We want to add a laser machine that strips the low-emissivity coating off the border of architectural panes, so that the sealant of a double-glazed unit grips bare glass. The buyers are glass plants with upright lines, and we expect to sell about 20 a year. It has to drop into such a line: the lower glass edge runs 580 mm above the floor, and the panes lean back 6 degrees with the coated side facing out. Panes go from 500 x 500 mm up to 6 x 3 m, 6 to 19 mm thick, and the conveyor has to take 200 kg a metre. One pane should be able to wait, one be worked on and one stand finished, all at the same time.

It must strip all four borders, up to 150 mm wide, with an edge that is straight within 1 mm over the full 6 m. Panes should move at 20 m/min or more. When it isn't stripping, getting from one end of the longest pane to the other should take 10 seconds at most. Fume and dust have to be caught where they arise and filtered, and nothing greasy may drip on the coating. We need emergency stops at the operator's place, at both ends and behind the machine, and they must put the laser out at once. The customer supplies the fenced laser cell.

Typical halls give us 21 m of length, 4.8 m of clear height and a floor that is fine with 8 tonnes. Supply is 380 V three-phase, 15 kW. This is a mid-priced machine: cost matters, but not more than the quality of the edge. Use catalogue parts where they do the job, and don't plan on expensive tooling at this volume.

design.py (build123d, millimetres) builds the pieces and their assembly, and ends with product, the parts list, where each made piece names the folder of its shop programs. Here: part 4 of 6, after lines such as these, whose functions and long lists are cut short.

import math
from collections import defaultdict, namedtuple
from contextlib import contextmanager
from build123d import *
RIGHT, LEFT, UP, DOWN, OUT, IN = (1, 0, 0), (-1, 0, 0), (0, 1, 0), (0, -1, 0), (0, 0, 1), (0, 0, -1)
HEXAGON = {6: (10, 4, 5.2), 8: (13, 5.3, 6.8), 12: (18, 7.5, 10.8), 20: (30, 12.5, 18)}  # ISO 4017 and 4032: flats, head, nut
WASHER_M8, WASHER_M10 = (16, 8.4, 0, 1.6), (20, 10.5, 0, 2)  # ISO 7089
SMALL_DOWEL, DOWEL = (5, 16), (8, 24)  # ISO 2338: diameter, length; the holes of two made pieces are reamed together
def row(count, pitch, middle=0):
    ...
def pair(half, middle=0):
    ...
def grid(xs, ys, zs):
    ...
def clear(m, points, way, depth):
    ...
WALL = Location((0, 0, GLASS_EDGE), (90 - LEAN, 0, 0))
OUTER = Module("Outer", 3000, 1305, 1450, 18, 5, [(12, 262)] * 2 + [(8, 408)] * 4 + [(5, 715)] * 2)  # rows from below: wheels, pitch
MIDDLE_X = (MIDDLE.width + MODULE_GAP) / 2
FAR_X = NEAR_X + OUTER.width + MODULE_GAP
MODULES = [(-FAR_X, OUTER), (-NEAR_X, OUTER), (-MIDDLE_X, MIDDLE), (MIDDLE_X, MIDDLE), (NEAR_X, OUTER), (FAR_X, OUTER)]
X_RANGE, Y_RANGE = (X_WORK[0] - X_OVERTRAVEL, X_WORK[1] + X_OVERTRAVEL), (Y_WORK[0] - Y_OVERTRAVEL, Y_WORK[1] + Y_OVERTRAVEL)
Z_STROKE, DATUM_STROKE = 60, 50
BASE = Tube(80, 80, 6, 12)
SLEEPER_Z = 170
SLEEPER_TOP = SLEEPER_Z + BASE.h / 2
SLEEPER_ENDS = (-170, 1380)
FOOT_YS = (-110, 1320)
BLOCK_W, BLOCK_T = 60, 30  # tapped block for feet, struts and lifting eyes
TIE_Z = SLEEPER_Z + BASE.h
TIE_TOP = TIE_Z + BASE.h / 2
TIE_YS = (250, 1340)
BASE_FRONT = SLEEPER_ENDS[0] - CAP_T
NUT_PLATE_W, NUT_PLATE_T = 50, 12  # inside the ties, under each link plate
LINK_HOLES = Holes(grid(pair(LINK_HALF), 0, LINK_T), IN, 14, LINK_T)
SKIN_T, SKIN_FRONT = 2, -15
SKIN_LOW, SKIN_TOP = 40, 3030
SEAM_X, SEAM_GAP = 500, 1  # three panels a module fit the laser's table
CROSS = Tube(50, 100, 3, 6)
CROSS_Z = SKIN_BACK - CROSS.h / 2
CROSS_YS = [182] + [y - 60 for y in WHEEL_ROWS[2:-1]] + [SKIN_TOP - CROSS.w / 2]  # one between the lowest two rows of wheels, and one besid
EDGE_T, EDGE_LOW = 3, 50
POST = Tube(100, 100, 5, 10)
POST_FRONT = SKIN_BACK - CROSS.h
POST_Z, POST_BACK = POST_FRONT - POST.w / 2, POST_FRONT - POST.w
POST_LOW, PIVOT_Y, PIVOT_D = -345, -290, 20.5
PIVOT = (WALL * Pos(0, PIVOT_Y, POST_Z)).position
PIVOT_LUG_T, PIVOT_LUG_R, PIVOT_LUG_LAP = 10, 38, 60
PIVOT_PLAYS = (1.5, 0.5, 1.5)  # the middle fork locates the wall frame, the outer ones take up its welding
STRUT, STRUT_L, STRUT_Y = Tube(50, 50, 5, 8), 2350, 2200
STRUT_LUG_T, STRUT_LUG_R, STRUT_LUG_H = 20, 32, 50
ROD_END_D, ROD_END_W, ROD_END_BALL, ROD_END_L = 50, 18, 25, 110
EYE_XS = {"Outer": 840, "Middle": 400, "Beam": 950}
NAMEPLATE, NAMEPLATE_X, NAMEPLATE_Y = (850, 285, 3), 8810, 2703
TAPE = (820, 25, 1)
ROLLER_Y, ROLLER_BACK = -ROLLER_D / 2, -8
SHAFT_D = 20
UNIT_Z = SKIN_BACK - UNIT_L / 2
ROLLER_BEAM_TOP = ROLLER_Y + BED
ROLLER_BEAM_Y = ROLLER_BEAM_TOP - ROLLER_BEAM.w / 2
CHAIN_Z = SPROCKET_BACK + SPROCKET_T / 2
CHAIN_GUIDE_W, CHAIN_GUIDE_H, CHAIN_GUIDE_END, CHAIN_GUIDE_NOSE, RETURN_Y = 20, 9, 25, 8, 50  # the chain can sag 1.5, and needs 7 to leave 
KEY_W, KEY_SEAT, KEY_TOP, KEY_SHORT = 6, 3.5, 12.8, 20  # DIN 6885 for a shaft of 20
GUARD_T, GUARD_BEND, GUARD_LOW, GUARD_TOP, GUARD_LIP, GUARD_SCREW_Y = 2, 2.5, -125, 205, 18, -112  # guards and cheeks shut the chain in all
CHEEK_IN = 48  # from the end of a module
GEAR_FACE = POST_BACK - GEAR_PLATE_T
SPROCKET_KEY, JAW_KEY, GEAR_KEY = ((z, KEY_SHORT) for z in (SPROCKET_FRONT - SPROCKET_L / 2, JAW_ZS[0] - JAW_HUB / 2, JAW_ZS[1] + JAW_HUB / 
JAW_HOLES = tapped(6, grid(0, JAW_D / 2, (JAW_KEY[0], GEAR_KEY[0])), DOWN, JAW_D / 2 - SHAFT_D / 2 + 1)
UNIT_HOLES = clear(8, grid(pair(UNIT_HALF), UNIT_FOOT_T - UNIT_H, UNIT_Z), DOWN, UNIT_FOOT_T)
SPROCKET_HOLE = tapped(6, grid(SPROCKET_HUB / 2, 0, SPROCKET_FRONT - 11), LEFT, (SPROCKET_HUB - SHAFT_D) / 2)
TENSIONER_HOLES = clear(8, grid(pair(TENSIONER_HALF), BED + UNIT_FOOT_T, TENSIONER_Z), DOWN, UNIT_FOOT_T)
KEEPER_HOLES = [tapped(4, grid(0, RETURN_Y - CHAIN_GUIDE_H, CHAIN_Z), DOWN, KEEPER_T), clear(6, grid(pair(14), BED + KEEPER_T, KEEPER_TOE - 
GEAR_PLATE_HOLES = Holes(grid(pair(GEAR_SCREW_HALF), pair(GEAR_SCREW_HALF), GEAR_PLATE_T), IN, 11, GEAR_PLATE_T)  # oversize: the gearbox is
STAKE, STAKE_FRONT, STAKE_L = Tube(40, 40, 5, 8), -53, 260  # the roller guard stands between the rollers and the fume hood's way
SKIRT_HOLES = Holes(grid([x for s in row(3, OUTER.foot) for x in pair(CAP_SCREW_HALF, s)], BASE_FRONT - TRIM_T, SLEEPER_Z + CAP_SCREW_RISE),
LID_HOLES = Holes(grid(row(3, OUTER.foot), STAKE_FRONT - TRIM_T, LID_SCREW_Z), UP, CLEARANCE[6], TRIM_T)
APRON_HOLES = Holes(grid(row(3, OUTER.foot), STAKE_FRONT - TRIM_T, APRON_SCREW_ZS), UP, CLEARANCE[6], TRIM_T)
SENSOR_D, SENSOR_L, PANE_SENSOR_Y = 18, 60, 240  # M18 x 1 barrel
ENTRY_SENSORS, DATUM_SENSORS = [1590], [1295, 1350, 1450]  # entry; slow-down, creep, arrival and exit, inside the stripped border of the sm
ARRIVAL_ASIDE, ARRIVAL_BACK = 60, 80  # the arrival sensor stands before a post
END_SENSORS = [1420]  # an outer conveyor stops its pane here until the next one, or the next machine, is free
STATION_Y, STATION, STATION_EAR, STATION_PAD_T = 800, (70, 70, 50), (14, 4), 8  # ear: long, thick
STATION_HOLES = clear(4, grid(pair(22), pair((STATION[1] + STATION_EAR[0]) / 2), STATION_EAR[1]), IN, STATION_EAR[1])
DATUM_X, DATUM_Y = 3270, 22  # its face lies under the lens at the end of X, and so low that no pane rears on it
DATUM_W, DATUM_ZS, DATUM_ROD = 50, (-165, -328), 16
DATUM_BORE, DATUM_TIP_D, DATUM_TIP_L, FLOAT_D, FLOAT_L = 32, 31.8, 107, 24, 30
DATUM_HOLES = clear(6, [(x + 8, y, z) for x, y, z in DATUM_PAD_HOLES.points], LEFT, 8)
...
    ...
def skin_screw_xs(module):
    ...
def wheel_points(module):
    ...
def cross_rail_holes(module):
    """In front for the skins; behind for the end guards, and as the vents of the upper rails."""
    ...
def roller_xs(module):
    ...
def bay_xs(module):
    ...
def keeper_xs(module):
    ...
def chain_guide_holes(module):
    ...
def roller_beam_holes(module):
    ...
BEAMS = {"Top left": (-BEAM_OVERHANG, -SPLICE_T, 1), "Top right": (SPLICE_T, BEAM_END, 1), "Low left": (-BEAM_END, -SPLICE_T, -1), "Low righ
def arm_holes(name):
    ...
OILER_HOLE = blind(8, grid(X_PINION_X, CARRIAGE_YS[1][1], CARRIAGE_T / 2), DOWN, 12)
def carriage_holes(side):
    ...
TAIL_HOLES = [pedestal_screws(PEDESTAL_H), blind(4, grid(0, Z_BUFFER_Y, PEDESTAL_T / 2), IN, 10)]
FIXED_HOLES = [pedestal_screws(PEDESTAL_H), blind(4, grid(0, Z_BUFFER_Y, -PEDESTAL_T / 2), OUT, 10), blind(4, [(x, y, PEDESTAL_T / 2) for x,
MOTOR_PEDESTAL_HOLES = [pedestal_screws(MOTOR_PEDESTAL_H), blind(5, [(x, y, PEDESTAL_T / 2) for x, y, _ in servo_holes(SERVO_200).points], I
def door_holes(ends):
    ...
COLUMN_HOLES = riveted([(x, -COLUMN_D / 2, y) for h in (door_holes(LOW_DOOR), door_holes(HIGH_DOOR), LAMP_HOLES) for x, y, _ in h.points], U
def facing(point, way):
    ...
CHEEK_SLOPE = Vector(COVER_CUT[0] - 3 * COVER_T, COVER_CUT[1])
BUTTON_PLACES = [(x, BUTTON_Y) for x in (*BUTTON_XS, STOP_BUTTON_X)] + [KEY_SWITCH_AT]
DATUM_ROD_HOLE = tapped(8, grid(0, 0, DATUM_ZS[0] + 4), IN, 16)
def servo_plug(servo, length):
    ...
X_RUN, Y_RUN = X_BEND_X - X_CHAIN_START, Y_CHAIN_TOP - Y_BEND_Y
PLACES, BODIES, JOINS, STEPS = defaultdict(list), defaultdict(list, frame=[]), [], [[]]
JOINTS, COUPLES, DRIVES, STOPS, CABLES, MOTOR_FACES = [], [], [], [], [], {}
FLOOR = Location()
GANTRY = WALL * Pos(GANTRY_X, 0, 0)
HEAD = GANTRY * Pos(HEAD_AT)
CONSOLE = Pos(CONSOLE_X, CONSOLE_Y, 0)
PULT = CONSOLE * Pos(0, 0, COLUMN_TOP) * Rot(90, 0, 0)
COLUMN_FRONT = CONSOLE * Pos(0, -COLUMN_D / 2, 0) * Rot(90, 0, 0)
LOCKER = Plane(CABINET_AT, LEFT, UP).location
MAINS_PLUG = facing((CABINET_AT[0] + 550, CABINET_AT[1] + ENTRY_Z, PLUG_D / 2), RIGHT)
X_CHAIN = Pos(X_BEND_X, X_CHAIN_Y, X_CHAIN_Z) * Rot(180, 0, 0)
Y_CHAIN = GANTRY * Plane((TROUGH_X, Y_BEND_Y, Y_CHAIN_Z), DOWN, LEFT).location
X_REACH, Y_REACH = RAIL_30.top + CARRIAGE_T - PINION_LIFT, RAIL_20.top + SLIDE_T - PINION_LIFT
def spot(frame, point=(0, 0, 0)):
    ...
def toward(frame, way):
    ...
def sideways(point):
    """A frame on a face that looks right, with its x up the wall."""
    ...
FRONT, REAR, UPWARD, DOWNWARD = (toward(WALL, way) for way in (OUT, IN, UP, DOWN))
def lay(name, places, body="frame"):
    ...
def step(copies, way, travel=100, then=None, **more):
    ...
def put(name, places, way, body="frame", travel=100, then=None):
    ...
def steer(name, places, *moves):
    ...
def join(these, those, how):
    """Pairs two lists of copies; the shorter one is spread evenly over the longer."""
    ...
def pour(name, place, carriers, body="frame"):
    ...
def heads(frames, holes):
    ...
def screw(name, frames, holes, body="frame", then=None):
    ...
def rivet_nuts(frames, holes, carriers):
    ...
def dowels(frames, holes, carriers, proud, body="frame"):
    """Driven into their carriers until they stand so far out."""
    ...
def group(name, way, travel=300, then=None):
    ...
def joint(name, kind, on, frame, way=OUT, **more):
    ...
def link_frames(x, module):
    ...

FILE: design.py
def build_base(number, x, module):
    base, sleeper_xs, post_xs = Pos(x, 0, 0), row(3, module.foot), row(3, module.post)
    feet = [base * Pos(s, y, 0) for s in sleeper_xs for y in FOOT_YS]
    under = SLEEPER_Z - BASE.h / 2 - BLOCK_T
    with group(f"base {number}", RIGHT):  # MIG fillet welds, here and on all frames
        sleepers = put("Sleeper", [base * Pos(s, 0, SLEEPER_Z) for s in sleeper_xs], OUT)
        ties = put(f"{module.name} tie", [base * Pos(0, y, TIE_Z) for y in TIE_YS], OUT)
        for tie in ties:
            join([tie], sleepers, "weld")
        join(put("Tapped block", [foot * Pos(0, 0, under) for foot in feet], IN), sleepers, "weld")
        mouths, first = [base * Pos(s, SLEEPER_ENDS[0], SLEEPER_Z) * Rot(90, 0, 0) for s in sleeper_xs], int(x == -MIDDLE_X)
        join(put("Sleeper cap", mouths[first:], DOWN), sleepers[first:], "weld")
        if first:
            bracket = join(put("Tray bracket", mouths[0], DOWN), sleepers[:1], "weld")
            join(put("Tray bearer", mouths[0] * Pos(TRAY_BRACKET_REACH, BEARER_Z - SLEEPER_Z, 0), DOWN), bracket, "weld")  # from behind
        lug_xs = [side - PIVOT_LUG_T / 2 for p, play in zip(post_xs, PIVOT_PLAYS) for side in pair((POST.h + PIVOT_LUG_T) / 2 + play, p)]
        join(put("Pivot lug", [base * sideways((lug, PIVOT.Y, PIVOT.Z)) for lug in lug_xs], OUT), ties[:1], "weld")
        join(put("Strut lug", [base * sideways((p + ROD_END_BALL / 2, TIE_YS[1], TIE_TOP + STRUT_LUG_H)) for p in post_xs], OUT), ties[1:], "weld")
        if module is OUTER:
            join(put("Cover post", [base * Pos(s, STAKE_FRONT + STAKE.h / 2, SLEEPER_TOP) for s in sleeper_xs], OUT), sleepers, "weld")
        if x == MIDDLE_X:
            leg_xs = pair(LEG_HALF, CABINET_AT[0])
            legs = join(put("Cabinet leg", [Pos(leg, TIE_YS[1], TIE_TOP) for leg in leg_xs], OUT), ties[1:], "weld")
            join(put("Cabinet ledge", [Pos(leg, CABINET_AT[1] + LEDGE[1] / 2, CABINET_AT[2] - CABINET_T) for leg in leg_xs], UP), legs, "weld")
        put("Nut M20", [foot * Pos(0, 0, under - HEXAGON[20][2]) for foot in feet], IN)
        put("Levelling foot", feet, IN)
    if number < len(MODULES):
        put("Nut plate", [link * Pos(0, 0, -BASE.wall - NUT_PLATE_T) for link in link_frames(x, module)], RIGHT)
    put(f"{module.name} cable tray", base, OUT)
    screw("Button screw M6x10", base, cable_tray_holes(module))


def build_wall_frame(number, x, module):
    wall, post_xs = WALL * Pos(x, 0, 0), row(3, module.post)
    with group(f"wall frame {number}", UPWARD):
        posts = put("Post", [wall * Pos(p, 0, POST_Z) for p in post_xs], FRONT)
        join(put("Pivot sleeve", [wall * Pos(p, PIVOT_Y, POST_Z) for p in post_xs], LEFT, travel=120, then=FRONT), posts, "weld")
        rails = put(f"{module.name} cross rail", [wall * Pos(0, y, CROSS_Z) for y in CROSS_YS], FRONT)
        bed = put(f"{module.name} roller beam", wall * Pos(0, ROLLER_BEAM_Y, CROSS_Z), FRONT)
        for rail in rails + bed:
            join([rail], posts, "weld")
        for cheek in put("End cheek", [wall * Pos(e, 0, CROSS_Z) for e in pair((module.width - EDGE_T) / 2 - CHEEK_IN)], FRONT):
            join([cheek], rails[:1] + bed, "weld")
        strips = put("Edge strip", [wall * Pos(e, 0, CROSS_Z) for e in pair((module.width - EDGE_T) / 2)], FRONT)
        for strip in strips:
            join([strip], rails, "weld")
        join(put("Strut lug", [wall * Plane((p + ROD_END_BALL / 2, STRUT_Y, POST_BACK - STRUT_LUG_H), DOWN, RIGHT).location for p in post_xs], REAR), posts, "weld")
        join(put("Gearmotor plate", drive_frame(x, module) * Pos(0, 0, GEAR_FACE), REAR), posts[:1], "weld")
        fit_eyes([wall * Pos(e, SKIN_TOP - CROSS.w / 2, POST_FRONT) for e in pair(EYE_XS[module.name])], rails[-1:])
        if module is OUTER:
            station = station_frame(x)
            join(put("Station pad", station, toward(station, OUT)), [posts[2 * (station.position.X > x)]], "weld")
        else:
            roots = join(put("Arm root plate", [wall * Pos(p, ARM_YS["Low"], POST_FRONT) for p in post_xs], FRONT), posts, "weld")  # all round, and so are the arms
            for name, way, carriers in (("Top", UPWARD, posts), ("Low", FRONT, roots)):
                join(put(f"{name} arm", [wall * Pos(p, ARM_YS[name], 0) for p in post_xs], way), carriers, "weld")
        if x == MIDDLE_X:
            for name, gap in (("Centre beam stop", 0), ("Datum beam stop", 2 * MIDDLE_X)):
                join(put(name, WALL * Pos(gap, 0, POST_FRONT), REAR), [strips[gap > 0]], "weld")
            join(put("Datum pad", DATUM, REAR), bed, "weld")
    forks = [pair(POST.h / 2 + play + PIVOT_LUG_T, p) for p, play in zip(post_xs, PIVOT_PLAYS)]
    put("Bolt M20x150", [wall * facing((left, PIVOT_Y, POST_Z), LEFT) for left, _ in forks], LEFT, travel=155, then=(UPWARD + REAR) / 2)
    put("Lock nut M20", [wall * facing((right, PIVOT_Y, POST_Z), RIGHT) for _, right in forks], RIGHT, travel=35)  # only seated: the bolts are pins
    for k, p in enumerate(post_xs, 1):
        low, top = Vector(x + p, TIE_YS[1], TIE_TOP + STRUT_LUG_H), spot(wall, (p, STRUT_Y, POST_BACK - STRUT_LUG_H))
        with group(f"strut {number}/{k}", LEFT, 60):
            strut = put("Strut", Plane((low + top) / 2, RIGHT, top - low).location, LEFT)
            for eye, other, (block, nut, rod) in ((low, top, ("Tapped block", "Nut M20", "Rod end")), (top, low, ("Left-hand block", "Left-hand nut", "Left-hand rod end"))):
                end, inward = Plane(eye, RIGHT, other - eye).location, ((top - low).length - STRUT_L) / 2 - BLOCK_T
                join(put(block, end * Pos(0, 0, inward), toward(end, IN)), strut, "weld")
                put(nut, end * Pos(0, 0, inward - HEXAGON[20][2]), toward(end, IN))
                put(rod, end, toward(end, IN))
        put("Bolt M20x45", [facing(eye + Vector(LEFT) * ROD_END_BALL / 2, LEFT) for eye in (low, top)], LEFT, travel=46)
    return rails


def fit_eyes(faces, carrier):
    blocks = [face * Pos(0, -BLOCK_T / 2, -BLOCK_W / 2) * Rot(-90, 0, 0) for face in faces]
    join(put("Tapped block", blocks, REAR), carrier, "weld")
    put("Lifting eye", [block * Pos(0, 0, BLOCK_T) for block in blocks], UPWARD)


def station_frame(x):
    """On the outer side of the posts at the line's ends, and on the back of those next to the middle section."""
    side = math.copysign(1, x)
    if abs(x) == FAR_X:
        return WALL * Pos(x + side * (OUTER.post + POST.h / 2 + STATION_PAD_T), STATION_Y, POST_Z) * Rot(0, 90 * side, 0)
    return WALL * Pos(x - side * OUTER.post, STATION_Y, POST_BACK - STATION_PAD_T) * Rot(0, 180, 0)


def drive_frame(x, module):
    return WALL * Pos(x + roller_xs(module)[0], ROLLER_Y, 0)


def fit_chain_guide(module, place):
    put(f"{module.name} chain guide", place, FRONT)
    screw("Cap screw M4x12", place, chain_guide_holes(module))


def build_conveyor(number, x, module, rails):
    wall, name, drive = WALL * Pos(x, 0, 0), f"conveyor {number}", drive_frame(x, module)
    frames, holes = [wall * Pos(r, ROLLER_Y, 0) for r in roller_xs(module)], roller_beam_holes(module)
    rivet_nuts(wall * Pos(0, CROSS_YS[0], CROSS_Z), cross_rail_holes(module)[1], rails[:1])
    fit_chain_guide(module, wall * Pos(0, ROLLER_BEAM_TOP, CHAIN_Z))
    put("Chain keeper", keepers := [wall * Pos(k, ROLLER_Y, 0) for k in keeper_xs(module)], FRONT)
    screw("Button screw M6x12", keepers, KEEPER_HOLES[1])
    fit_chain_guide(module, wall * Pos(0, ROLLER_Y + RETURN_Y - CHAIN_GUIDE_H, CHAIN_Z))
    put("Bearing shim", frames, FRONT)
    for k, frame in enumerate(frames):
        body = f"roller {number}/{k}" if k else name
        with group(body + " cartridge", FRONT, 150 if k else 200):
            step(lay("Bearing unit housing", frame) + (rings := lay("Bearing unit rings", frame, body)), FRONT)
            with group(body + " spindle", FRONT, 150 if k else 200):
                core = put("Roller core", frame * Pos(0, 0, ROLLER_BACK), FRONT, body)
                join(put("Roller tyre", frame * Pos(0, 0, ROLLER_BACK), FRONT, body), core, "overmould")  # moulded on, not pushed on
                shaft = join(put("Roller shaft" if k else "Drive shaft", frame, REAR, body), core, "press")
            join(shaft, rings, "press")  # between the core's hub and the sprocket
            join(put("Short key", frame * Pos(0, 0, SPROCKET_KEY[0]), RIGHT, body, 10), shaft, "press")  # all keys are tapped into their seats, and kept by their hubs
            sprocket = put("Sprocket", frame, REAR, body, 40 if k else 100)
            put("Set screw M6x10", frame * facing(SPROCKET_HOLE.points[0], RIGHT), RIGHT, body, 12)
            if not k:
                join(put("Short key", frame * Pos(0, 0, JAW_KEY[0]), RIGHT, body, 10), shaft, "press")
                driver = sprocket
        joint(body, "hinge", "frame", frame * Pos(0, 0, UNIT_Z), IN)
        if k:
            COUPLES.append({"follows": body, "drive": name, "between": sprocket + driver, "belt": f"{module.name} chain-{len(PLACES[module.name + ' chain']) + 1}"})
    put("Cap screw M8x25", heads(frames, UNIT_HOLES), UPWARD, travel=110, then=FRONT)
    tensioner = wall * Pos(bay_xs(module)[0], ROLLER_Y, 0)
    step(lay("Chain tensioner", tensioner) + lay("Tensioner shoe", tensioner), FRONT, 160)
    put("Cap screw M8x20", heads(tensioner, TENSIONER_HOLES), UPWARD, travel=110, then=FRONT)
    STEPS[-1].append({"put": lay(f"{module.name} chain", wall * Pos(0, ROLLER_Y, 0)), "in_place": "threaded"})
    put(f"{module.name} chain guard", [wall * Pos(-module.post, 0, 0), wall], REAR, travel=60, then=UPWARD * 2.5)
    put("Idle end guard", wall * Pos(module.post, 0, 0), REAR)
    steer("Drive end guard", wall * Pos(-module.post, 0, 0), REAR * 44, UPWARD * 200, REAR * 300)
    screw("Button screw M6x10", wall * Pos(0, ROLLER_BEAM_Y, CROSS_Z - GUARD_T), holes["rear guards"])
    screw("Button screw M5x12", wall * Pos(0, CROSS_YS[0], CROSS_Z - GUARD_T), cross_rail_holes(module)[1])
    sheet = wall * Pos(0, 0, SKIN_FRONT - SKIN_T / 2)
    put(f"{module.name} front guard", [sheet, sheet * Rot(0, 180, 0)], UPWARD, travel=130, then=FRONT)
    screw("Button screw M6x10", wall * Pos(0, ROLLER_BEAM_Y, CROSS_Z + SKIN_T), holes["front guards"])
    put("Jaw coupling", drive, REAR, name, 110)
    with group(name + " gearmotor", REAR, 160):
        motor = step(lay("Gearmotor", drive) + lay("Gearmotor shaft", drive, name), REAR)
        join(put("Short key", drive * Pos(0, 0, GEAR_KEY[0]), RIGHT, name, 10), motor[1:], "press")
    for piece, lift in (("Washer M8", 0), ("Cap screw M8x25", WASHER_M8[3])):
        places = heads(drive * Pos(0, 0, GEAR_FACE + lift), GEAR_PLATE_HOLES)
        for level, aside in enumerate((DOWNWARD * 60, UPWARD * 400)):
            steer(piece, places[level::2], FRONT * 26, aside, REAR * 400)
    put("Set screw M6x10", [drive * facing((0, SHAFT_D / 2 + 10, z), UP) for _, _, z in JAW_HOLES.points], UPWARD, name, 20)
    DRIVES.append({"joint": name, "by": motor, "rated": 55, "peak": 100, "speed": 550})


def build_skin(x, module, rails):
    wall = WALL * Pos(x, 0, 0)
    sheet = wall * Pos(0, 0, SKIN_FRONT - SKIN_T / 2)
    rivet_nuts([wall * Pos(0, y, CROSS_Z) for y in CROSS_YS], cross_rail_holes(module)[0], rails)
    left = put("Entry skin" if x == -MIDDLE_X else f"{module.name} side skin", sheet * Rot(0, 180, 0), FRONT)
    centre = put(f"{module.name} centre skin", sheet, FRONT)
    right = put("Outer sensor skin" if module is OUTER else "Datum skin" if x == MIDDLE_X else "Middle side skin", sheet, FRONT)
    screw("Button screw M5x12", wall, clear(5, grid(skin_screw_xs(module), CROSS_YS, SKIN_FRONT), IN, SKIN_T))
    places = [wall * Pos(*point) for point in wheel_points(module)]
    housings = lay("Wheel housing", places)
    step(housings + lay("Wall wheel", places), FRONT, 40)  # the wheels idle on their pins, but have no joints
    join(housings, [(left if u < -SEAM_X else right if u > SEAM_X else centre)[0] for u, _ in wheel_points(module)], "snap")
    if abs(x) == FAR_X:
        plate = WALL * Pos(math.copysign(NAMEPLATE_X, x), NAMEPLATE_Y, SKIN_FRONT)
        tapes = join(put("Foam tape", [plate * Pos(0, y, 0) for y in pair(NAMEPLATE[1] / 2 - TAPE[1])], FRONT), right if x > 0 else left, "glue")
        join(put("Nameplate", plate * Pos(0, 0, TAPE[2]), FRONT), tapes, "glue")
    if module is OUTER:
        for name, holes in (("Skirt", SKIRT_HOLES), ("Skirt lid", LID_HOLES), ("Roller guard", APRON_HOLES)):
            put(name, Pos(x, 0, 0), DOWN)
            screw("Button screw M6x10" if holes is SKIRT_HOLES else "Button screw M5x10", Pos(x, 0, 0), holes)


DATUM = WALL * Pos(DATUM_X, DATUM_Y, 0)
OUTER_XS = [x for x, module in MODULES if module is OUTER]
PANE_SENSOR_XS = [-MIDDLE_X - s for s in ENTRY_SENSORS] + [MIDDLE_X + s for s in DATUM_SENSORS] + [x + s for x in OUTER_XS for s in END_SENSORS]
PANE_SENSORS = [WALL * Pos(x, PANE_SENSOR_Y, SKIN_FRONT) for x in PANE_SENSOR_XS]
ARRIVAL_SENSOR = PANE_SENSORS[PANE_SENSOR_XS.index(MIDDLE_X + DATUM_SENSORS[-1])]


def build_datum_stop():
    put("Datum guide", DATUM, FRONT)
    screw("Cap screw M10x30", DATUM, DATUM_GUIDE_HOLES)
    with group("datum actuator", REAR):
        actuator = step(lay("Datum actuator", DATUM) + lay("Datum rod", DATUM, "datum stop"), REAR)
        put("Floating joint", rod := DATUM * Pos(DATUM_ROD_HOLE.points[0]), FRONT, "datum stop", 15)
    screw("Cap screw M6x16", DATUM, DATUM_HOLES, then=REAR)
    put("Datum tip", tip := rod * Pos(0, 0, FLOAT_L), FRONT, "datum stop", 120)
    put("Datum cap", tip, FRONT, "datum stop")
    screw("Cap screw M8x80", tip, DATUM_CAP_HOLE, "datum stop")
    joint("datum stop", "slide", "frame", DATUM * Pos(0, 0, DATUM_ZS[0]), range=[0, DATUM_STROKE])
    STOPS.extend({"joint": "datum stop", "at": end, "between": actuator[::-1]} for end in (0, DATUM_STROKE))
    DRIVES.append({"joint": "datum stop", "by": actuator, "rated": 100, "peak": 200, "speed": 100})


def build_pane_sensors():
    put("Pane sensor", PANE_SENSORS, FRONT)
    behind = facing((0, 0, -SKIN_T), IN)
    put("Sensor nut", [sensor * behind for sensor in PANE_SENSORS if sensor is not ARRIVAL_SENSOR], REAR, travel=115, then=UPWARD)
    steer("Sensor nut", ARRIVAL_SENSOR * behind, REAR * ARRIVAL_BACK, Vector(RIGHT) * ARRIVAL_ASIDE, REAR * 300)
    for station in map(station_frame, OUTER_XS):  # the head is pushed in its box, but has no joint
        step(lay("Stop station box", station) + lay("Stop station head", station * Pos(0, 0, STATION[2])), toward(station, OUT))
        screw("Cap screw M4x10", station, STATION_HOLES)

def build_rail_beam(name):
    y, side = X_ENDS[name]
    beam, face = WALL * Pos(0, y, BEAM_ZS[name]), X_FACES[name]
    arms = [WALL * Pos(x, ARM_YS[name], 0) for x in ARM_XS]
    put("Beam shim", [head * Pos(0, 0, -ARM.wall - SHIM_T) for head in heads(arms, arm_holes(name)[0])], UPWARD, travel=10, then=FRONT)
    with group(f"{name} beam".lower(), FRONT if side < 0 else UPWARD):
        for hand, sign in (("left", -1), ("right", 1)):
            far = max(BEAMS[f"{name} {hand}"][:2], key=abs)
            with group(f"{name} {hand} beam".lower(), (sign, 0, 0)):
                half = put(f"{name} {hand} beam", beam, FRONT)
                flange = join(put("Splice flange", beam * Pos(min(sign * SPLICE_T, 0), 0, 0), (-sign, 0, 0)), half, "weld")
                plate, thick = ("Buffer plate", BUFFER_PLATE_T) if (name, hand) == ("Low", "left") else ("Beam end plate", END_PLATE_T)
                join(put(plate, beam * Pos(far + sign * thick / 2, 0, 0) * Rot(0, 0, 90 - 90 * side), (sign, 0, 0)), half, "weld")
                if side > 0:
                    fit_eyes([beam * Pos(e, BEAM.w / 2 - BEAM.r - BLOCK_T / 2, -BEAM.h / 2) for e in pair(EYE_XS["Beam"], sign * MIDDLE_X)], half)
                else:
                    put("Cable gland", beam * facing((X_SWITCH_XS[sign > 0], X_SWITCH_Y, -BEAM.h / 2), IN), REAR, travel=30)
        dowels(beam, SPLICE_DOWELS, flange, 0)
        screw("Bolt M12x40", beam, SPLICE_HOLES)
        put("Nut M12", [beam * facing((-SPLICE_T, v, w), LEFT) for _, v, w in SPLICE_HOLES.points], LEFT, travel=20)
        pour(f"{name} rail seat", beam, [f"{name} {hand} beam-1" for hand in ("left", "right")])
    put("Washer M10", heads(arms, arm_holes(name)[0]), DOWNWARD, travel=ARM.h)
    screw("Cap screw M10x20", [arm * Pos(0, -WASHER_M10[3], 0) for arm in arms], arm_holes(name)[0])
    if side > 0:
        put("Stop block", block := WALL * Pos(TOP_STOP_X, y + X_STOP_OFF, face), FRONT)
        screw("Cap screw M8x60", block, STOP_HOLES[0])
        put("Drip gutter", gutters := [beam * Pos(x, 0, 0) for x in GUTTER_XS], FRONT)
        screw("Button screw M5x10", gutters, GUTTER_HOLES)
    else:
        put("X limit switch", [WALL * Pos(x, y + X_SWITCH_Y, CARRIAGE_Z - SWITCH_GAP) for x in X_SWITCH_XS], FRONT)
        put("Switch nut", [WALL * Pos(x, y + X_SWITCH_Y, face) for x in X_SWITCH_XS], FRONT)
    rail, block_xs = WALL * Pos(0, y + side * X_RAIL_OFF, face), pair(X_BLOCK_HALF, GANTRY_X)
    step(lay("X rail", rail) + (blocks := lay("X guide block", [rail * Pos(x, 0, 0) for x in block_xs], "X")), FRONT)
    holes = rail_holes(RAIL_30, X_RAIL_L)
    covered = [p for p in holes.points if any(abs(p[0] - x) < (RAIL_30.long + RAIL_30.head) / 2 for x in block_xs)]
    screw("Cap screw M8x30", rail, holes._replace(points=[p for p in holes.points if p not in covered]))
    step(lay("Cap screw M8x30", heads(rail, holes._replace(points=covered))), FRONT, 45, aside={block: [-2 * CARRIAGE_L, 0, 0] for block in blocks})
    put("X rack", rack_frame(name), FRONT)
    screw("Cap screw M6x30", rack_frame(name), rack_holes(X_RACK_TEETH))
    seats = [WALL * facing((x, y + side * X_STOP_OFF, face + X_BUFFER_H), way) for x, way in zip(pair(BEAM_END), (RIGHT, LEFT))]
    if side < 0:
        put("Buffer post", post := beam * facing((-BEAM_END, -BUFFER_POST_OFF, BUFFER_POST_Z), RIGHT), FRONT)
        screw("Cap screw M8x30", PLACES["Buffer plate"], BUFFER_PLATE_HOLE)
        seats[0] = post * Pos(0, 0, BUFFER_POST_L)
    for place, end, striker in zip(seats, X_RANGE, ("Upright-1", "Low carriage-1")):
        buffer = put("Buffer", place, toward(place, OUT), travel=12)
        if side < 0:
            STOPS.append({"joint": "X", "at": end, "between": [striker] + buffer})


def rack_frame(name):
    y, side = X_ENDS[name]
    return WALL * Pos(X_RACK_MID, y + side * X_RACK_OFF, X_FACES[name]) * Rot(0, 0, 90 - 90 * side)


def in_mesh(rack, axle):
    along = spot(rack.inverse(), spot(axle)).X
    return rack * Pos(along, PINION_R, PINION_LIFT) * Rot(0, 0, -90 - math.degrees(along / PINION_R))


def build_rack_drive(name, axis, flange, rack, rack_copy, plug_angle):
    """Reducer, pinion and servomotor on a carriage; the mesh is closed with foil between the rack and its rib."""
    pinion = in_mesh(rack, flange)
    out, wheel, rotor = toward(flange, OUT), name + " pinion", name + " rotor"
    with group(name + " gearing", out):
        output = lay(f"{axis} reducer output", pinion * Pos(0, 0, X_REACH if axis == "X" else Y_REACH), wheel)
        hub = lay(f"{axis} reducer input", flange, rotor)
        step(lay(f"{axis} reducer case", flange, axis) + output + hub, out)
        join(put("Short key", pinion * Pos(0, 0, PINION_KEY), toward(pinion, RIGHT), wheel, 10), output, "press")
        teeth = join(put("Pinion", pinion, -out, wheel, 40), output, "press")
        put("Set screw M6x6", pinion * facing((SHAFT_D / 2 - KEY_SEAT + KEY_W + 6, *PINION_HOLE.points[0][1:]), RIGHT), toward(pinion, RIGHT), wheel, 12)
    screw("Cap screw M6x20", flange, REDUCER_HOLES, axis)
    face = MOTOR_FACES[name] = flange * Pos(0, 0, REDUCER_L) * Rot(0, 0, plug_angle)
    motor = step(lay(f"{axis} servomotor", face, axis) + lay(f"{axis} servomotor rotor", face, rotor), out, 50)
    join(motor[1:], hub, "clamp")
    screw("Cap screw M6x20", face, servo_holes(SERVO_750), axis)
    joint(wheel, "hinge", axis, flange)
    joint(rotor, "hinge", axis, face)
    sense = toward(rack, RIGHT).dot(toward(WALL, RIGHT if axis == "X" else UP))
    COUPLES.append({"follows": wheel, "drive": axis, "ratio": -sense * math.degrees(1 / PINION_R), "between": teeth + [rack_copy]})
    COUPLES.append({"follows": rotor, "drive": wheel, "ratio": 10, "between": hub + output, "unit": True})
    return motor


Y_RACK = GANTRY * sideways((Y_FACE, Y_RACK_MID, UPRIGHT_Z + Y_RACK_OFF))
DUCT_AT = GANTRY * Pos(UPRIGHT_X, 0, DUCT_Z)
FLOAT_RAIL = GANTRY * Plane((UPRIGHT_X, FLOAT_RAIL_Y, CARRIAGE_Z + CARRIAGE_T), UP, IN).location
CARRIAGES = {name: GANTRY * Pos(0, y, X_FACES[name] + RAIL_30.top) for name, (y, _) in X_ENDS.items()}


def build_top_carriage():
    plate, holes = CARRIAGES["Top"], carriage_holes(1)
    felt = in_mesh(rack_frame("Top"), plate * Pos(FELT_X, 0, 0))
    with group("top carriage", FRONT):
        put("Top carriage", plate, FRONT, "X")
        put("Float block", [FLOAT_RAIL * Pos(TOP_BEAM_Y + y - FLOAT_RAIL_Y, 0, 0) for y in FLOAT_YS], FRONT, "X")  # they give a few tenths as the gantry runs, but have no joint
        screw("Cap screw M8x20", plate, holes["float blocks"], "X")
        step(lay("Felt pinion axle", felt, "X") + (wheel := lay("Felt pinion", felt, "felt pinion")), REAR, 25)
    screw("Cap screw M8x20", plate, holes["guide blocks"], "X")
    joint("felt pinion", "hinge", "X", felt * Pos(0, 0, RACK_W / 2))
    COUPLES.append({"follows": "felt pinion", "drive": "X", "ratio": -math.degrees(1 / PINION_R), "between": wheel + ["X rack-1"]})


def build_source():
    foot, top = (GANTRY * Pos(UPRIGHT_LEFT, level, 0) for level in (SOURCE_Y, SOURCE_Y + SOURCE_H))
    with group("laser source shelf", LEFT):
        shelf = put("Shelf", foot, LEFT, "X")
        join(put("Shelf gusset", foot * Pos(-SHELF_T, -SHELF_T, GUSSET_Z), LEFT, "X"), shelf, "weld")
    screw("Cap screw M8x16", foot, SHELF_HOLES[0], "X")
    put("Laser source", foot, LEFT, "X")
    screw("Cap screw M6x16", foot, SHELF_HOLES[1], "X")
    put("Rider stay", top, LEFT, "X")
    put("Washer M8", heads(top, STAY_HOLES[0]), LEFT, "X")
    screw("Cap screw M8x16", top * Pos(-WASHER_M8[3], 0, 0), STAY_HOLES[0], "X")
    screw("Cap screw M6x16", top, STAY_HOLES[1], "X")


FILTER_AT = GANTRY * Plane((TROUGH_X, FILTER_Y, FILTER_Z), RIGHT, UP).location


def build_extraction():
    foot, mouth, under = GANTRY * Pos(UPRIGHT_LEFT, FILTER_Y, 0), FILTER_AT * Pos(0, 0, FILTER_H), FILTER_AT * Pos(0, 0, -SHELF_T)
    put("Filter shelf", foot, LEFT, "X")
    screw("Cap screw M8x16", foot, SHELF_HOLES[0], "X")
    housing = put("Filter housing", FILTER_AT, UPWARD, "X", 2 * SHELF_T, LEFT)
    screw("Cap screw M6x16", foot, FILTER_SHELF_HOLES[0], "X")
    put("Filter cartridge", mouth, UPWARD, "X", CARTRIDGE_L + 5, LEFT)
    join(put("Filter lid", mouth, UPWARD, "X", FILTER_BAND[1], LEFT), housing, "clamp")
    put("Blower", under, DOWNWARD, "X", 2 * BLOWER_INLET_L, LEFT)
    screw("Cap screw M6x16", under, BLOWER_HOLES, "X")


def fit_hose_clips(upright):
    for k, point in enumerate(HOSE_CLIP_HOLES.points, 1):
        with group(f"hose clip {k}", REAR, 2 * UPRIGHT.wall):
            put("Hose clip", place := upright * Plane(point, RIGHT, IN).location, REAR, "X")
            put("Nut M8", place, FRONT, "X", 2 * UPRIGHT.wall)


def build_gantry():
    joint("X", "slide", "frame", GANTRY * Pos(0, LOW_BEAM_Y - X_RAIL_OFF, CARRIAGE_Z), RIGHT, range=X_RANGE)
    build_top_carriage()
    holes = carriage_holes(-1)
    with group("upright", UPWARD, FLOAT_RAIL_L, FRONT):
        upright = put("Upright", place := GANTRY * Pos(UPRIGHT_X, 0, UPRIGHT_Z), FRONT, "X")
        for name in ("Y rail seat", *BACK_SEATS):
            pour(name, place, upright, "X")
        with group("low carriage", REAR):
            dowels(CARRIAGES["Low"], holes["dowels"], put("Low carriage", CARRIAGES["Low"], REAR, "X"), UPRIGHT.wall + SEAT_T, "X")
        screw("Cap screw M10x25", CARRIAGES["Low"], holes["upright"], "X")
        put("Float rail", FLOAT_RAIL, REAR, "X")
        screw("Cap screw M8x30", FLOAT_RAIL, rail_holes(RAIL_30, FLOAT_RAIL_L), "X")
        fit_hose_clips(place)
        rails = [GANTRY * sideways((Y_FACE, Y_RAIL_MID, z)) for z in pair(Y_RAIL_HALF, UPRIGHT_Z)]
        put("Y rail", rails, RIGHT, "X")
        screw("Cap screw M5x20", rails, rail_holes(RAIL_20, Y_RAIL_L), "X")
        for y in Y_BLOCK_YS[::-1]:
            put("Y guide block", [rail * Pos(HEAD_AT[1] + y - Y_RAIL_MID, 0, 0) for rail in rails], DOWNWARD, "Y", 350)
        rack = put("Y rack", Y_RACK, RIGHT, "X")
        screw("Cap screw M6x30", Y_RACK, rack_holes(Y_RACK_TEETH), "X")
    screw("Cap screw M8x20", CARRIAGES["Low"], holes["guide blocks"], "X")
    for k, (name, (_, side)) in enumerate(X_ENDS.items(), 1):
        motor = build_rack_drive(f"{name.lower()} X", "X", CARRIAGES[name] * Pos(X_PINION_X, side * X_PINION_Y, CARRIAGE_T), rack_frame(name), f"X rack-{k}", -135)
        DRIVES.append({"joint": "X", "by": motor, "rated": 940, "peak": 2800, "speed": 750, "brake": True})  # one on each carriage; they run in step, and give 1880 N together
    put("Rack oiler", heads(CARRIAGES["Top"], OILER_HOLE), UPWARD, "X", 12)
    for y, turn, end in zip(Y_STOP_YS, (180, 0), Y_RANGE):
        put("Stop block", block := GANTRY * sideways((Y_FACE, y, UPRIGHT_Z + Y_STOP_OFF)) * Rot(0, 0, turn), RIGHT, "X")
        screw("Cap screw M8x60", block, STOP_HOLES[0], "X")
        STOPS.append({"joint": "Y", "at": end, "between": ["Slide plate-1"] + put("Buffer", heads(block, STOP_HOLES[2]), toward(block, LEFT), "X", 12)})
    duct = put("Cable duct", DUCT_AT, FRONT, "X")
    screw("Button screw M5x10", DUCT_AT, DUCT_HOLES, "X")
    join(put("Duct lid", DUCT_AT, FRONT, "X"), duct, "snap")  # over the cables, which are laid in with their plugs on
    trough, hangers = GANTRY * Pos(TROUGH_X, 0, TROUGH_Z), [GANTRY * Pos(UPRIGHT_LEFT, y, 0) for y in HANGER_YS]
    with group("trough", LEFT):
        join(put("Chain trough", trough, FRONT, "X"), put("Trough hanger", hangers, REAR, "X"), "weld")
    screw("Cap screw M8x16", hangers, HANGER_HOLES, "X")
    step(lay("Y energy chain", Y_CHAIN, "X") + lay("Y energy chain bend", Y_CHAIN, "Y"), FRONT)
    screw("Button screw M6x8", trough, TROUGH_HOLES, "X")
    build_source()
    build_extraction()
    with group("left tray", DOWN):
        tray = put("Left chain tray", FLOOR, OUT)
        join(put("Tray eye", Pos(TRAY_EYE_X, BASE_FRONT - TRAY_W, BEARER_Z) * Rot(90, 0, 0), DOWN), tray, "weld")
    put("Right chain tray", FLOOR, IN, travel=20)
    screw("Button screw M6x10", FLOOR, TRAY_HOLES[0])
    step(lay("X energy chain", X_CHAIN) + lay("X energy chain bend", X_CHAIN, "X"), OUT, 40)
    screw("Button screw M6x10", FLOOR, TRAY_HOLES[1])
    put("Tow bracket", FLOOR, LEFT, "X")
    screw("Cap screw M6x16", FLOOR, TOW_HOLES[0], "X")
    screw("Button screw M6x12", FLOOR, TOW_HOLES[1], "X")
    return rack[0]


def build_slide(rack):
    joint("Y", "slide", "X", HEAD * Pos(-SLIDE_T, 0, Y_RAIL_ZS[0]), UP, range=Y_RANGE)
    put("Slide plate", HEAD, RIGHT, "Y")
    screw("Cap screw M5x16", HEAD, SLIDE_HOLES["guide blocks"], "Y")
    put("Y limit switch", [HEAD * facing((Y_SWITCH_X, y, Y_RAIL_ZS[1]), LEFT) for y in Y_SWITCH_YS], RIGHT, "Y", 30)
    put("Switch nut", [HEAD * Plane(point, OUT, RIGHT).location for point in SLIDE_HOLES["limit switches"].points], RIGHT, "Y", 30)
    put("Chain bar", bar := HEAD * Pos(-SLIDE_T, CHAIN_BAR_Y, CHAIN_BAR_Z), FRONT, "Y")
    screw("Cap screw M6x20", HEAD, SLIDE_HOLES["chain bar"], "Y")
    screw("Cap screw M5x25", bar, CHAIN_BAR_HOLES[1], "Y")
    motor = build_rack_drive("Y", "Y", HEAD * sideways((0, Y_PINION_Y, Y_PINION_Z)), Y_RACK, rack, 135)
    DRIVES.append({"joint": "Y", "by": motor, "rated": 940, "peak": 2800, "speed": 750, "brake": True})
    put("Board spacer", heads(HEAD, SLIDE_HOLES["board"]), RIGHT, "Y", 10)
    put("Head board", BOARD_FRAME, RIGHT, "Y")
    screw("Cap screw M3x6", BOARD_FRAME, BOARD_HOLES, "Y")


BOARD_FRAME = HEAD * sideways((BOARD_SPACER, *BOARD_AT))
SPINDLE = HEAD * Pos(SCREW_X, 0, 0)
LENS_AT = HEAD * Pos(OPTIC_X, LENS_Y, -SCANNER[2] / 2)
ISOLATOR_AT = HEAD * Plane((OPTIC_X, HOLDER_YS[0], 0), RIGHT, UP).location
HOOD_AT = HEAD * Pos(OPTIC_X, LENS_Y, 0)
ELBOW_AT = HOOD_AT * Plane(HOOD_PORT.points[0], OUT, UP).location
HEAD_SENSORS = [HEAD * facing((x, SENSOR_Y, SENSOR_FACE), IN) for x in SENSOR_XS]


def build_focus():
    joint("Z", "slide", "Y", HEAD * Pos(FOCUS_X, Z_RAIL_HALF, 0), range=pair(Z_STROKE / 2))
    joint("Z screw", "hinge", "Y", SPINDLE * Pos(0, 0, FIXED_Z))
    risers = [HEAD * Plane((0, y, 0), OUT, RIGHT).location for y in pair(Z_RAIL_HALF)]
    rails = [riser * Pos(0, 0, RISER_H) for riser in risers]
    put("Rail riser", risers, RIGHT, "Y")
    put("Z rail", rails, RIGHT, "Y")
    screw("Cap screw M4x50", rails, rail_holes(RAIL_15, Z_RAIL_L), "Y")
    for z in pair(Z_BLOCK_HALF):
        put("Z guide block", [rail * Pos(z, 0, 0) for rail in rails], FRONT, "Z", 200)
    dowels(HEAD, SLIDE_HOLES["dowels"], ["Slide plate-1"], DOWEL_PROUD, "Y")
    bearers = (("Tail pedestal", SPINDLE * Pos(0, 0, TAIL_Z), TAIL_HOLES, -1), ("Fixed pedestal", fixed := SPINDLE * Pos(0, 0, FIXED_Z), FIXED_HOLES, 1))
    with group("focus carriage", RIGHT):
        plate = put("Focus plate", HEAD, RIGHT, "Z")
        put("Nut housing", SPINDLE, LEFT, "Z")
        screw("Cap screw M5x16", HEAD, FOCUS_HOLES["nut block"], "Z")
        dowels(HEAD, FOCUS_HOLES["dowels"], plate, DOWEL_PROUD, "Z")
        holder, (first, second) = put("Output head holder", HEAD, RIGHT, "Z"), HOLDER_DOWELS[1].points
        dowels(HEAD, HOLDER_DOWELS[1]._replace(points=[first]), holder, DOWEL_PROUD, "Z")
        join(put("Diamond pin", HEAD * Plane(second, RIGHT, DOWN).location, DOWNWARD, "Z", SMALL_DOWEL[1]), holder, "press")
        screw("Cap screw M6x16", HEAD, FOCUS_HOLES["holder"], "Z")
        shaft, nut = lay("Ball screw", SPINDLE, "Z screw"), lay("Ball nut", SPINDLE, "Z")
        step(shaft + nut, FRONT)
        screw("Cap screw M5x20", SPINDLE, NUT_HOLES, "Z")
        for name, pedestal, holes, side in bearers:
            with group(name.lower(), FRONT * side, 60):
                put(name, pedestal, FRONT, "Y")
                STOPS.append({"joint": "Z", "at": side * Z_STROKE / 2, "between": ["Nut housing-1"] + put("Small buffer", heads(pedestal, holes[1]), REAR * side, "Y", 12)})
        tail = SPINDLE * Pos(0, 0, -SCREW_L / 2 - TAIL_BEARING[2])
        inner, outer = lay("Tail bearing inner ring", tail, "Z screw"), lay("Tail bearing outer ring", tail, "Y")
        step(inner + outer, REAR, 25)
        join(inner, shaft, "press")
        step(lay("Screw support", fixed, "Y") + lay("Screw support rings", fixed, "Z screw"), FRONT, 60)
        screw("Cap screw M4x18", fixed, SUPPORT_HOLES, "Y")
    screw("Cap screw M4x12", HEAD, FOCUS_HOLES["guide blocks"], "Z")
    for _, pedestal, holes, _ in bearers:
        screw("Cap screw M6x50", pedestal, holes[0], "Y")
    put("Motor pedestal", pedestal := SPINDLE * Pos(0, 0, MOTOR_PEDESTAL_Z), RIGHT, "Y")
    screw("Cap screw M6x50", pedestal, MOTOR_PEDESTAL_HOLES[0], "Y")
    face = MOTOR_FACES["Z"] = pedestal * Pos(0, 0, PEDESTAL_T / 2) * Rot(0, 0, 90)
    with group("focus motor", FRONT, 60):  # the coupling passes through the pedestal, and its other hub is clamped in the open
        motor = step(lay("Z servomotor", face, "Y") + lay("Z servomotor rotor", face, "Z screw"), FRONT)
        coupling = join(put("Coupling", SPINDLE, REAR, "Z screw", 20), motor[1:], "clamp")
    join(coupling, shaft, "clamp")
    screw("Cap screw M5x16", face, servo_holes(SERVO_200), "Y")
    COUPLES.append({"follows": "Z screw", "drive": "Z", "ratio": -360 / SCREW_LEAD, "between": shaft + nut, "unit": True})
    DRIVES.append({"joint": "Z", "by": motor, "rated": 720, "peak": 2100, "speed": 100})


def build_optics():
    with group("scan head", DOWNWARD, DOWEL_DEPTH, RIGHT):
        put("Scanner", HEAD, RIGHT, "Z")  # its two mirrors swing inside the sealed case, and have no joints
        put("Hood pillar", heads(HEAD, SCANNER_HOLES[2]), REAR, "Z", 12)
        step(lay("Scan lens", LENS_AT, "Z") + lay("Lens window", LENS_AT, "Z"), REAR, 30)
        put("Hood plate", HOOD_AT, REAR, "Z")
        put("Cap screw M4x16", [pillar * Pos(0, 0, HOOD_PILLAR_L + HOOD_PLATE_T) for pillar in PLACES["Hood pillar"]], REAR, "Z", 20)
        with group("hood", REAR):  # TIG welded
            upper = put("Fume hood", HOOD_AT, UPWARD, "Z")
            join(put("Lower hood half", HOOD_AT * Rot(0, 0, 180), DOWNWARD, "Z"), upper, "weld")
            join(put("Sensor plate", lugs := [HEAD * Pos(x, SENSOR_Y, SENSOR_PLATE_Z) for x in SENSOR_XS], REAR, "Z"), upper, "weld")
            put("Hose tail", ELBOW_AT, UPWARD, "Z", 15)
            put("Hose tail nut", ELBOW_AT * facing((0, 0, -HOOD_WALL), IN), DOWNWARD, "Z", 15, REAR)
            put("Edge sensor", HEAD_SENSORS[0], REAR, "Z", SENSOR_L)
            put("Distance sensor", HEAD_SENSORS[1], REAR, "Z", SENSOR_L)
            put("Sensor nut", heads(lugs, SENSOR_PLATE_HOLE), REAR, "Z", SENSOR_L)
        for turn in (0, 180):
            screw("Button screw M4x10", HOOD_AT * Rot(0, 0, turn), HOOD_HOLES, "Z")
    screw("Cap screw M6x50", HEAD, HOLDER_HOLES["scanner"], "Z")
    collar = put("Clamp collar", seat_top := ISOLATOR_AT * Pos(0, 0, HOLDER_YS[1] - HOLDER_YS[0]), UPWARD, "Z")
    join(collar, put("Laser output head", ISOLATOR_AT, UPWARD, "Z", 65), "clamp")  # sold as one unit with the source and its fibre
    screw("Cap screw M6x25", seat_top, COLLAR_HOLES, "Z")
    with group("head cover", UPWARD, 105, FRONT):  # TIG welded and dressed
        cover = put("Head cover", HEAD, FRONT, "Y")
        join(put("Head cover lid", HEAD, UPWARD, "Y"), cover, "weld")
        cheek = HEAD * Pos(COVER_XS[1] - COVER_CUT[0], COVER_YS[0], 0) * Rot(0, 0, -math.degrees(math.atan2(CHEEK_SLOPE.X, CHEEK_SLOPE.Y)))
        join(put("Head cover cheek", cheek, toward(cheek, DOWN), "Y"), cover, "weld")
    screw("Button screw M4x10", HEAD, COVER_HOLES, "Y")
    screw("Button screw M4x10", HEAD, COVER_LID_HOLES, "Y")


def fit_button(name, places, panel):  # the head is pushed or turned in its body, but has no joint
    out = toward(places[0], OUT)
    step((bodies := lay(f"{name} body", places)) + lay(f"{name} head", places), out, 50)
    put("Button nut", [place * facing((0, 0, -panel), IN) for place in places], -out, travel=45)
    join(put(f"{name} contacts", places, -out, travel=20), bodies, "snap")


PULT_FACE = PULT * Pos(0, 0, PULT_D / 2)
BUTTONS = [PULT_FACE * Pos(x, y, PULT_PLATE) for x, y in BUTTON_PLACES]

def build_console():
    with group("console", OUT):
        plinth = put("Console plinth", CONSOLE, OUT)
        column = join(put("Console column", CONSOLE, OUT), plinth, "weld")
        back = join(put("Console back", CONSOLE, UP), column + plinth, "weld")
        join(put("Console top", top := CONSOLE * Pos(0, 0, COLUMN_TOP - PLINTH_T), OUT), column + back, "weld")
        with group("console head", OUT):
            rear = put("Console rear plate", PULT * Pos(0, 0, -PULT_D / 2), UP)
            rims = put("Console rim", PULT, RIGHT) + put("Console rim", PULT * Rot(0, 180, 0), LEFT)
            join(rims, rear, "weld")
            join(rims, put("Console frame", PULT_FACE * Pos(0, 0, -PULT_PLATE), DOWN), "weld")
        put("Button screw M6x10", heads(top * Pos(0, 0, PULT_T), NECK_HOLES), OUT, then=DOWN)
        join(put("Console grommet", CONSOLE * facing((0, COLUMN_D / 2, CORD_Z), UP), UP), back, "snap")
        with group("console face", DOWN):
            put("Console face", PULT_FACE, DOWN)
            put("Panel computer", screen := PULT_FACE * Pos(0, SCREEN_Y, PULT_PLATE), DOWN)
            screw("Button screw M4x10", screen, SCREEN_HOLES)
            fit_button("Push button", BUTTONS[:-2], PULT_PLATE)
            fit_button("Emergency stop", BUTTONS[-2:-1], PULT_PLATE)
            fit_button("Key switch", BUTTONS[-1:], PULT_PLATE)
        screw("Button screw M4x8", PULT_FACE, FACE_HOLES)
        rivet_nuts(CONSOLE, COLUMN_HOLES, column)
        for name, ends in (("Console low door", LOW_DOOR), ("Console high door", HIGH_DOOR)):
            door = put(name, COLUMN_FRONT, DOWN)
            screw("Button screw M5x12", COLUMN_FRONT, door_holes(ends))
        join(put("Filter fan", COLUMN_FRONT * Pos(0, VENT_Z, DOOR_T), DOWN), door, "snap")
        put("Status lamp", COLUMN_FRONT, DOWN)
        screw("Cap screw M5x20", COLUMN_FRONT, LAMP_HOLES)


def din_places(name):
    x, rail, (wide, _, _) = DIN_UNITS[name]
    return grid([x, x + wide + 3] if name == "Contactor" else x, DIN_YS[rail], PANEL_FACE)


EARTH_STUDS = {"panel": LOCKER * Pos(*EARTH_AT, PANEL_FACE), "shell": LOCKER * Plane((CABINET_T - CABINET[0] / 2, *SHELL_EARTH_AT), OUT, RIGHT).location,
               "door": LOCKER * Plane((*DOOR_EARTH_AT, CABINET[2]), RIGHT, IN).location}
HINGES = [LOCKER * Plane((CABINET[0] / 2 + 2 * CABINET_T + HINGE_D / 2, y, CABINET[2] - DOOR_RETURN / 2), RIGHT, UP).location for y in HINGE_YS]


def fit_earth(name, carrier):
    """A self-clinching stud on a spot that is left bare of paint."""
    stud, out = EARTH_STUDS[name], toward(EARTH_STUDS[name], OUT)
    join(put("Earth stud", stud * Pos(0, 0, -EARTH_HOLES[name].depth), -out), carrier, "press")
    for k, piece in enumerate(("Earth lug", "Earth lock washer", "Nut M6")):
        put(piece, stud * Pos(0, 0, k * EARTH_RING[3]), out)


def build_cabinet():
    with group("cabinet", UP):
        shell = put("Cabinet shell", LOCKER, UP)
        join(put("Cabinet roof", LOCKER * Pos(0, CABINET[1], 0), OUT), shell, "weld")
        floor = join(put("Cabinet floor", LOCKER * Pos(0, -CABINET_T, 0), IN), shell, "weld")
        join(put("Cable entry", LOCKER * Plane((0, -CABINET_T, ENTRY_Z), RIGHT, DOWN).location, IN), floor, "snap")
        fit_earth("shell", shell)
        join(put("Panel stud", [stud * Pos(0, 0, -CABINET_T) for stud in heads(LOCKER, PANEL_STUDS)], DOWN), shell, "press")
        join(put("Hinge pin", HINGES, LEFT), shell, "weld")
    put("Washer M8", heads(LOCKER, CABINET_HOLES[0]), UP)
    screw("Cap screw M8x16", LOCKER * Pos(0, 0, WASHER_M8[3]), CABINET_HOLES[0])
    put("Panel spacer", heads(LOCKER, PANEL_STUDS), UP)
    with group("mounting panel", UP):  # fitted and wired on the bench
        fit_earth("panel", put("Mounting panel", panel := LOCKER * Pos(0, 0, PANEL_FACE - PANEL[2]), UP))
        for name, size, points in (("Servo drive", SERVO_DRIVE, SERVO_DRIVES), ("Laser supply", LASER_SUPPLY, [LASER_SUPPLY_AT]), ("Inverter", INVERTER, INVERTERS)):
            put(name, places := [LOCKER * Pos(point) for point in points], UP, travel=CABINET[2])
            screw("Button screw M4x8", places, ear_holes(size))
        rails = put("DIN rail", places := [LOCKER * Pos(0, y, PANEL_FACE) for y in DIN_YS], UP, travel=CABINET[2])
        screw("Button screw M4x8", places, DIN_HOLES)
        for name, (_, rail, _) in DIN_UNITS.items():
            join(put(name, [LOCKER * Pos(point) for point in din_places(name)], UP, travel=CABINET[2]), [rails[rail]], "snap")
    put("Nut M8", heads(panel, PANEL_HOLES[0]), UP)
    join(put("Filter fan", LOCKER * sideways((CABINET[0] / 2, *SIDE_FAN)), LEFT), shell, "snap")
    fit_button("Main switch", [LOCKER * facing((-CABINET[0] / 2, *SIDE_SWITCH), LEFT)], CABINET_T)
    rivet_nuts(LOCKER, CABINET_HOLES[1], shell)
    with group("cabinet door", OUT, HINGE_PIN[1] + 2, UP):  # hung on its hinges and screwed shut, so it has no joint
        fit_earth("door", leaf := put("Cabinet door", door := LOCKER * Pos(0, 0, CABINET[2]), UP))
        join(put("Hinge socket", HINGES, LEFT), leaf, "weld")
    screw("Button screw M5x12", door, CABINET_DOOR_HOLES)
    put("Mains plug", MAINS_PLUG, UP)


def build_machine():
    """Every screw of the conveyors, rails, travelling beam and head goes in with medium-strength thread lock."""
    for number, (x, module) in enumerate(MODULES, 1):
        build_base(number, x, module)
    links = [link for x, module in MODULES[:-1] for link in link_frames(x, module)]
    put("Link plate", links, OUT)  # zinc-plated on masked seats, they also bond the bases to earth
    screw("Cap screw M12x30", links, LINK_HOLES)
    cross_rails = [build_wall_frame(number, x, module) for number, (x, module) in enumerate(MODULES, 1)]
    build_datum_stop()
    for number, (x, module) in enumerate(MODULES, 1):
        build_conveyor(number, x, module, cross_rails[number - 1])
    for name in X_ENDS:
        build_rail_beam(name)
    for (x, module), rails in zip(MODULES, cross_rails):
        build_skin(x, module, rails)
    build_pane_sensors()
    build_slide(build_gantry())
    build_focus()
    build_optics()
    build_cabinet()
    build_console()


# ---- Cables: each is a list of corners, rounded to its bend radius
BEND = 3.5  # diameters
ENTRY_FAN, SUPPLY_Z, LINK_Z, LINK_RISE = (230, 50), 205, 45, 35  # in the cabinet
PHASE_D, PHASE_PITCH = 5, 7  # single cores of 6 mm2
LEG_SQUEEZE = 0.8  # the cables close up to pass between the cabinet's legs
LANE_GAP, CROSSING_Z, SENSOR_DROP, STATION_DROP = 0.5, TIE_TOP + 25, (-250, -150), (-200, -520)  # over the bases, and down behind the wall
X_CHAIN_LANES = ((7.5, 11, ("scanner", "head board", "Z motor", "laser control", "laser interlock", "extractor")),
                 (-6, 15, ("low X motor", "top X motor", "Y motor", "source")))  # two layers: inward, pitch, cables
Y_CHAIN_LANES = {"Z motor": (52, 100), "head board": (40, 112), "scanner": (28, 124), "Y motor": (12, 140), "fibre": (-2, 158), "hose": (-35, 208)}  # across; height in the slide's window
SIZES = {"low X motor": 13, "top X motor": 13, "Y motor": 13, "Z motor": 8, "scanner": 9, "head board": 6, "source": 12, "laser control": 7, "laser interlock": 5, "extractor": 7, "fibre": 7}
FIBRE_R = 70
HOSE_LEAD = 80  # from a clamp or bend to the next corner


def on(body, frame, *points):
    return [(body, spot(frame, point)) for point in points]


def cable(d, corners, radius=None, finish="black rubber"):
    points = [point for _, point in corners]
    ways = [(b - a).normalized() for a, b in zip(points, points[1:])]
    through = [(corners[0][0], points[0], ways[0])]
    for (before, _), (body, point), a, b in zip(corners, corners[1:], ways, ways[1:]):
        reach = (radius or BEND * d) * math.tan(math.radians(a.get_angle(b)) / 2)
        through += [(before, point - a * reach, a), (body, point + b * reach, b)] if reach > 0.5 else [(body, point, a)]
    through.append((corners[-1][0], points[-1], ways[-1]))
    CABLES.append({"d": d, "finish": finish, "through": [[body, list(point), list(way)] for body, point, way in through]})


def plug_in(body, face, servo, length, lead):
    x, y, z = servo_plug(servo, length)
    return on(body, face, (x + lead, y, z), (x, y, z))


def round_bend(body, frame, r, inward, across):
    """Half a turn through an energy chain's bend, from one link before it."""
    arc = [((r - inward) * math.sin(a), r - (r - inward) * math.cos(a), across) for a in map(math.radians, range(0, 181, 20))]
    return on(body, frame, (-LINK_PITCH, inward, across), *arc)


def y_chain(name):
    across, high = Y_CHAIN_LANES[name]
    turn = (TROUGH_X + across - HEAD_AT[0], high, SLIDE_WINDOW[1])
    return on("X", Y_CHAIN, (LINK_PITCH - Y_RUN, 0, -across)) + round_bend("Y", Y_CHAIN, Y_CHAIN_R, 0, -across) + on("Y", HEAD, turn)


def into_source(y, side):
    """From the duct, between upright and trough, to the side of the laser source."""
    return on("X", GANTRY, (RIDER_LEAD_X, y, DUCT_Z + side), (RIDER_LEAD_X, y, GUSSET_Z), (UPRIGHT_LEFT + RIDER_OFF + RIDER_W / 2, y, GUSSET_Z))


def gantry_routes():
    z, routes = SLIDE_WINDOW[1], {}
    high = {name: y for name, (_, y) in Y_CHAIN_LANES.items()}
    ends = {"low X motor": plug_in("X", MOTOR_FACES["low X"], SERVO_750, X_MOTOR_L, 27),
            "top X motor": on("X", DUCT_AT, (-222, DUCT_LANES["top X motor"][3], DUCT_LANES["top X motor"][1])) + plug_in("X", MOTOR_FACES["top X"], SERVO_750, X_MOTOR_L, 85),
            "Y motor": on("Y", HEAD, (243, high["Y motor"], z), (243, 150, 20)) + plug_in("Y", MOTOR_FACES["Y"], SERVO_750, Y_MOTOR_L, 25),
            "extractor": on("X", GANTRY, *grid(RIDER_LEAD_X, BLOWER_LEAD_Y, (DUCT_Z + DUCT_LANES["extractor"][1], FILTER_Z + BLOWER_PLUG / 2))),
            "Z motor": plug_in("Y", MOTOR_FACES["Z"], SERVO_200, Z_MOTOR_L, 54),
            "scanner": on("Y", HEAD, (OPTIC_X, high["scanner"], z)) + on("Z", HEAD, (*SCANNER_PLUG[:2], z), SCANNER_PLUG),
            "head board": on("Y", HEAD, (50, high["head board"], z), (50, high["head board"], z - 45)) + socket("controller")}
    for layer, (inward, pitch, names) in enumerate(X_CHAIN_LANES):
        for k, name in enumerate(names):
            across, x = pitch * k - 32, TRAY_WINDOW[0] + 65 - 14 * (k + 4 * (1 - layer))
            lane = spot(X_CHAIN, (0, inward, across))
            turn = spot(X_CHAIN, (-X_TAIL - 55 - pitch * k, 2 * X_CHAIN_R - inward, across))
            route = on("frame", FLOOR, (x, TIE_YS[0] - BASE.w, CROSSING_Z), (x, 0, lane.Z), (x, lane.Y, lane.Z), (X_CHAIN_START + LINK_PITCH, lane.Y, lane.Z))
            route += round_bend("X", X_CHAIN, X_CHAIN_R, inward, across) + [("X", turn)]
            if name in DUCT_LANES:
                deep, side, y_in, y_out = DUCT_LANES[name]
                rest = on("X", DUCT_AT, (deep, y_in, side), (deep, y_out, side))
            else:
                rest = on("X", DUCT_AT, (-400, LOW_BEAM_Y - X_PINION_Y, 0))
            if name in Y_CHAIN_LANES:
                x = TROUGH_X + Y_CHAIN_LANES[name][0]
                rest += on("X", GANTRY, (x, y_out, DUCT_Z + side), (x, Y_CHAIN_TOP + 12, Y_CHAIN_Z)) + y_chain(name)
            rest += ends.get(name) or into_source(y_out, side)
            routes[name] = route + on("X", FLOOR, (turn.X, rest[0][1].Y, rest[0][1].Z)) + rest
    return routes


def socket(name):
    return on("Y", BOARD_FRAME, (*BOARD_SOCKETS[name], 40), (*BOARD_SOCKETS[name], BOARD[2]))
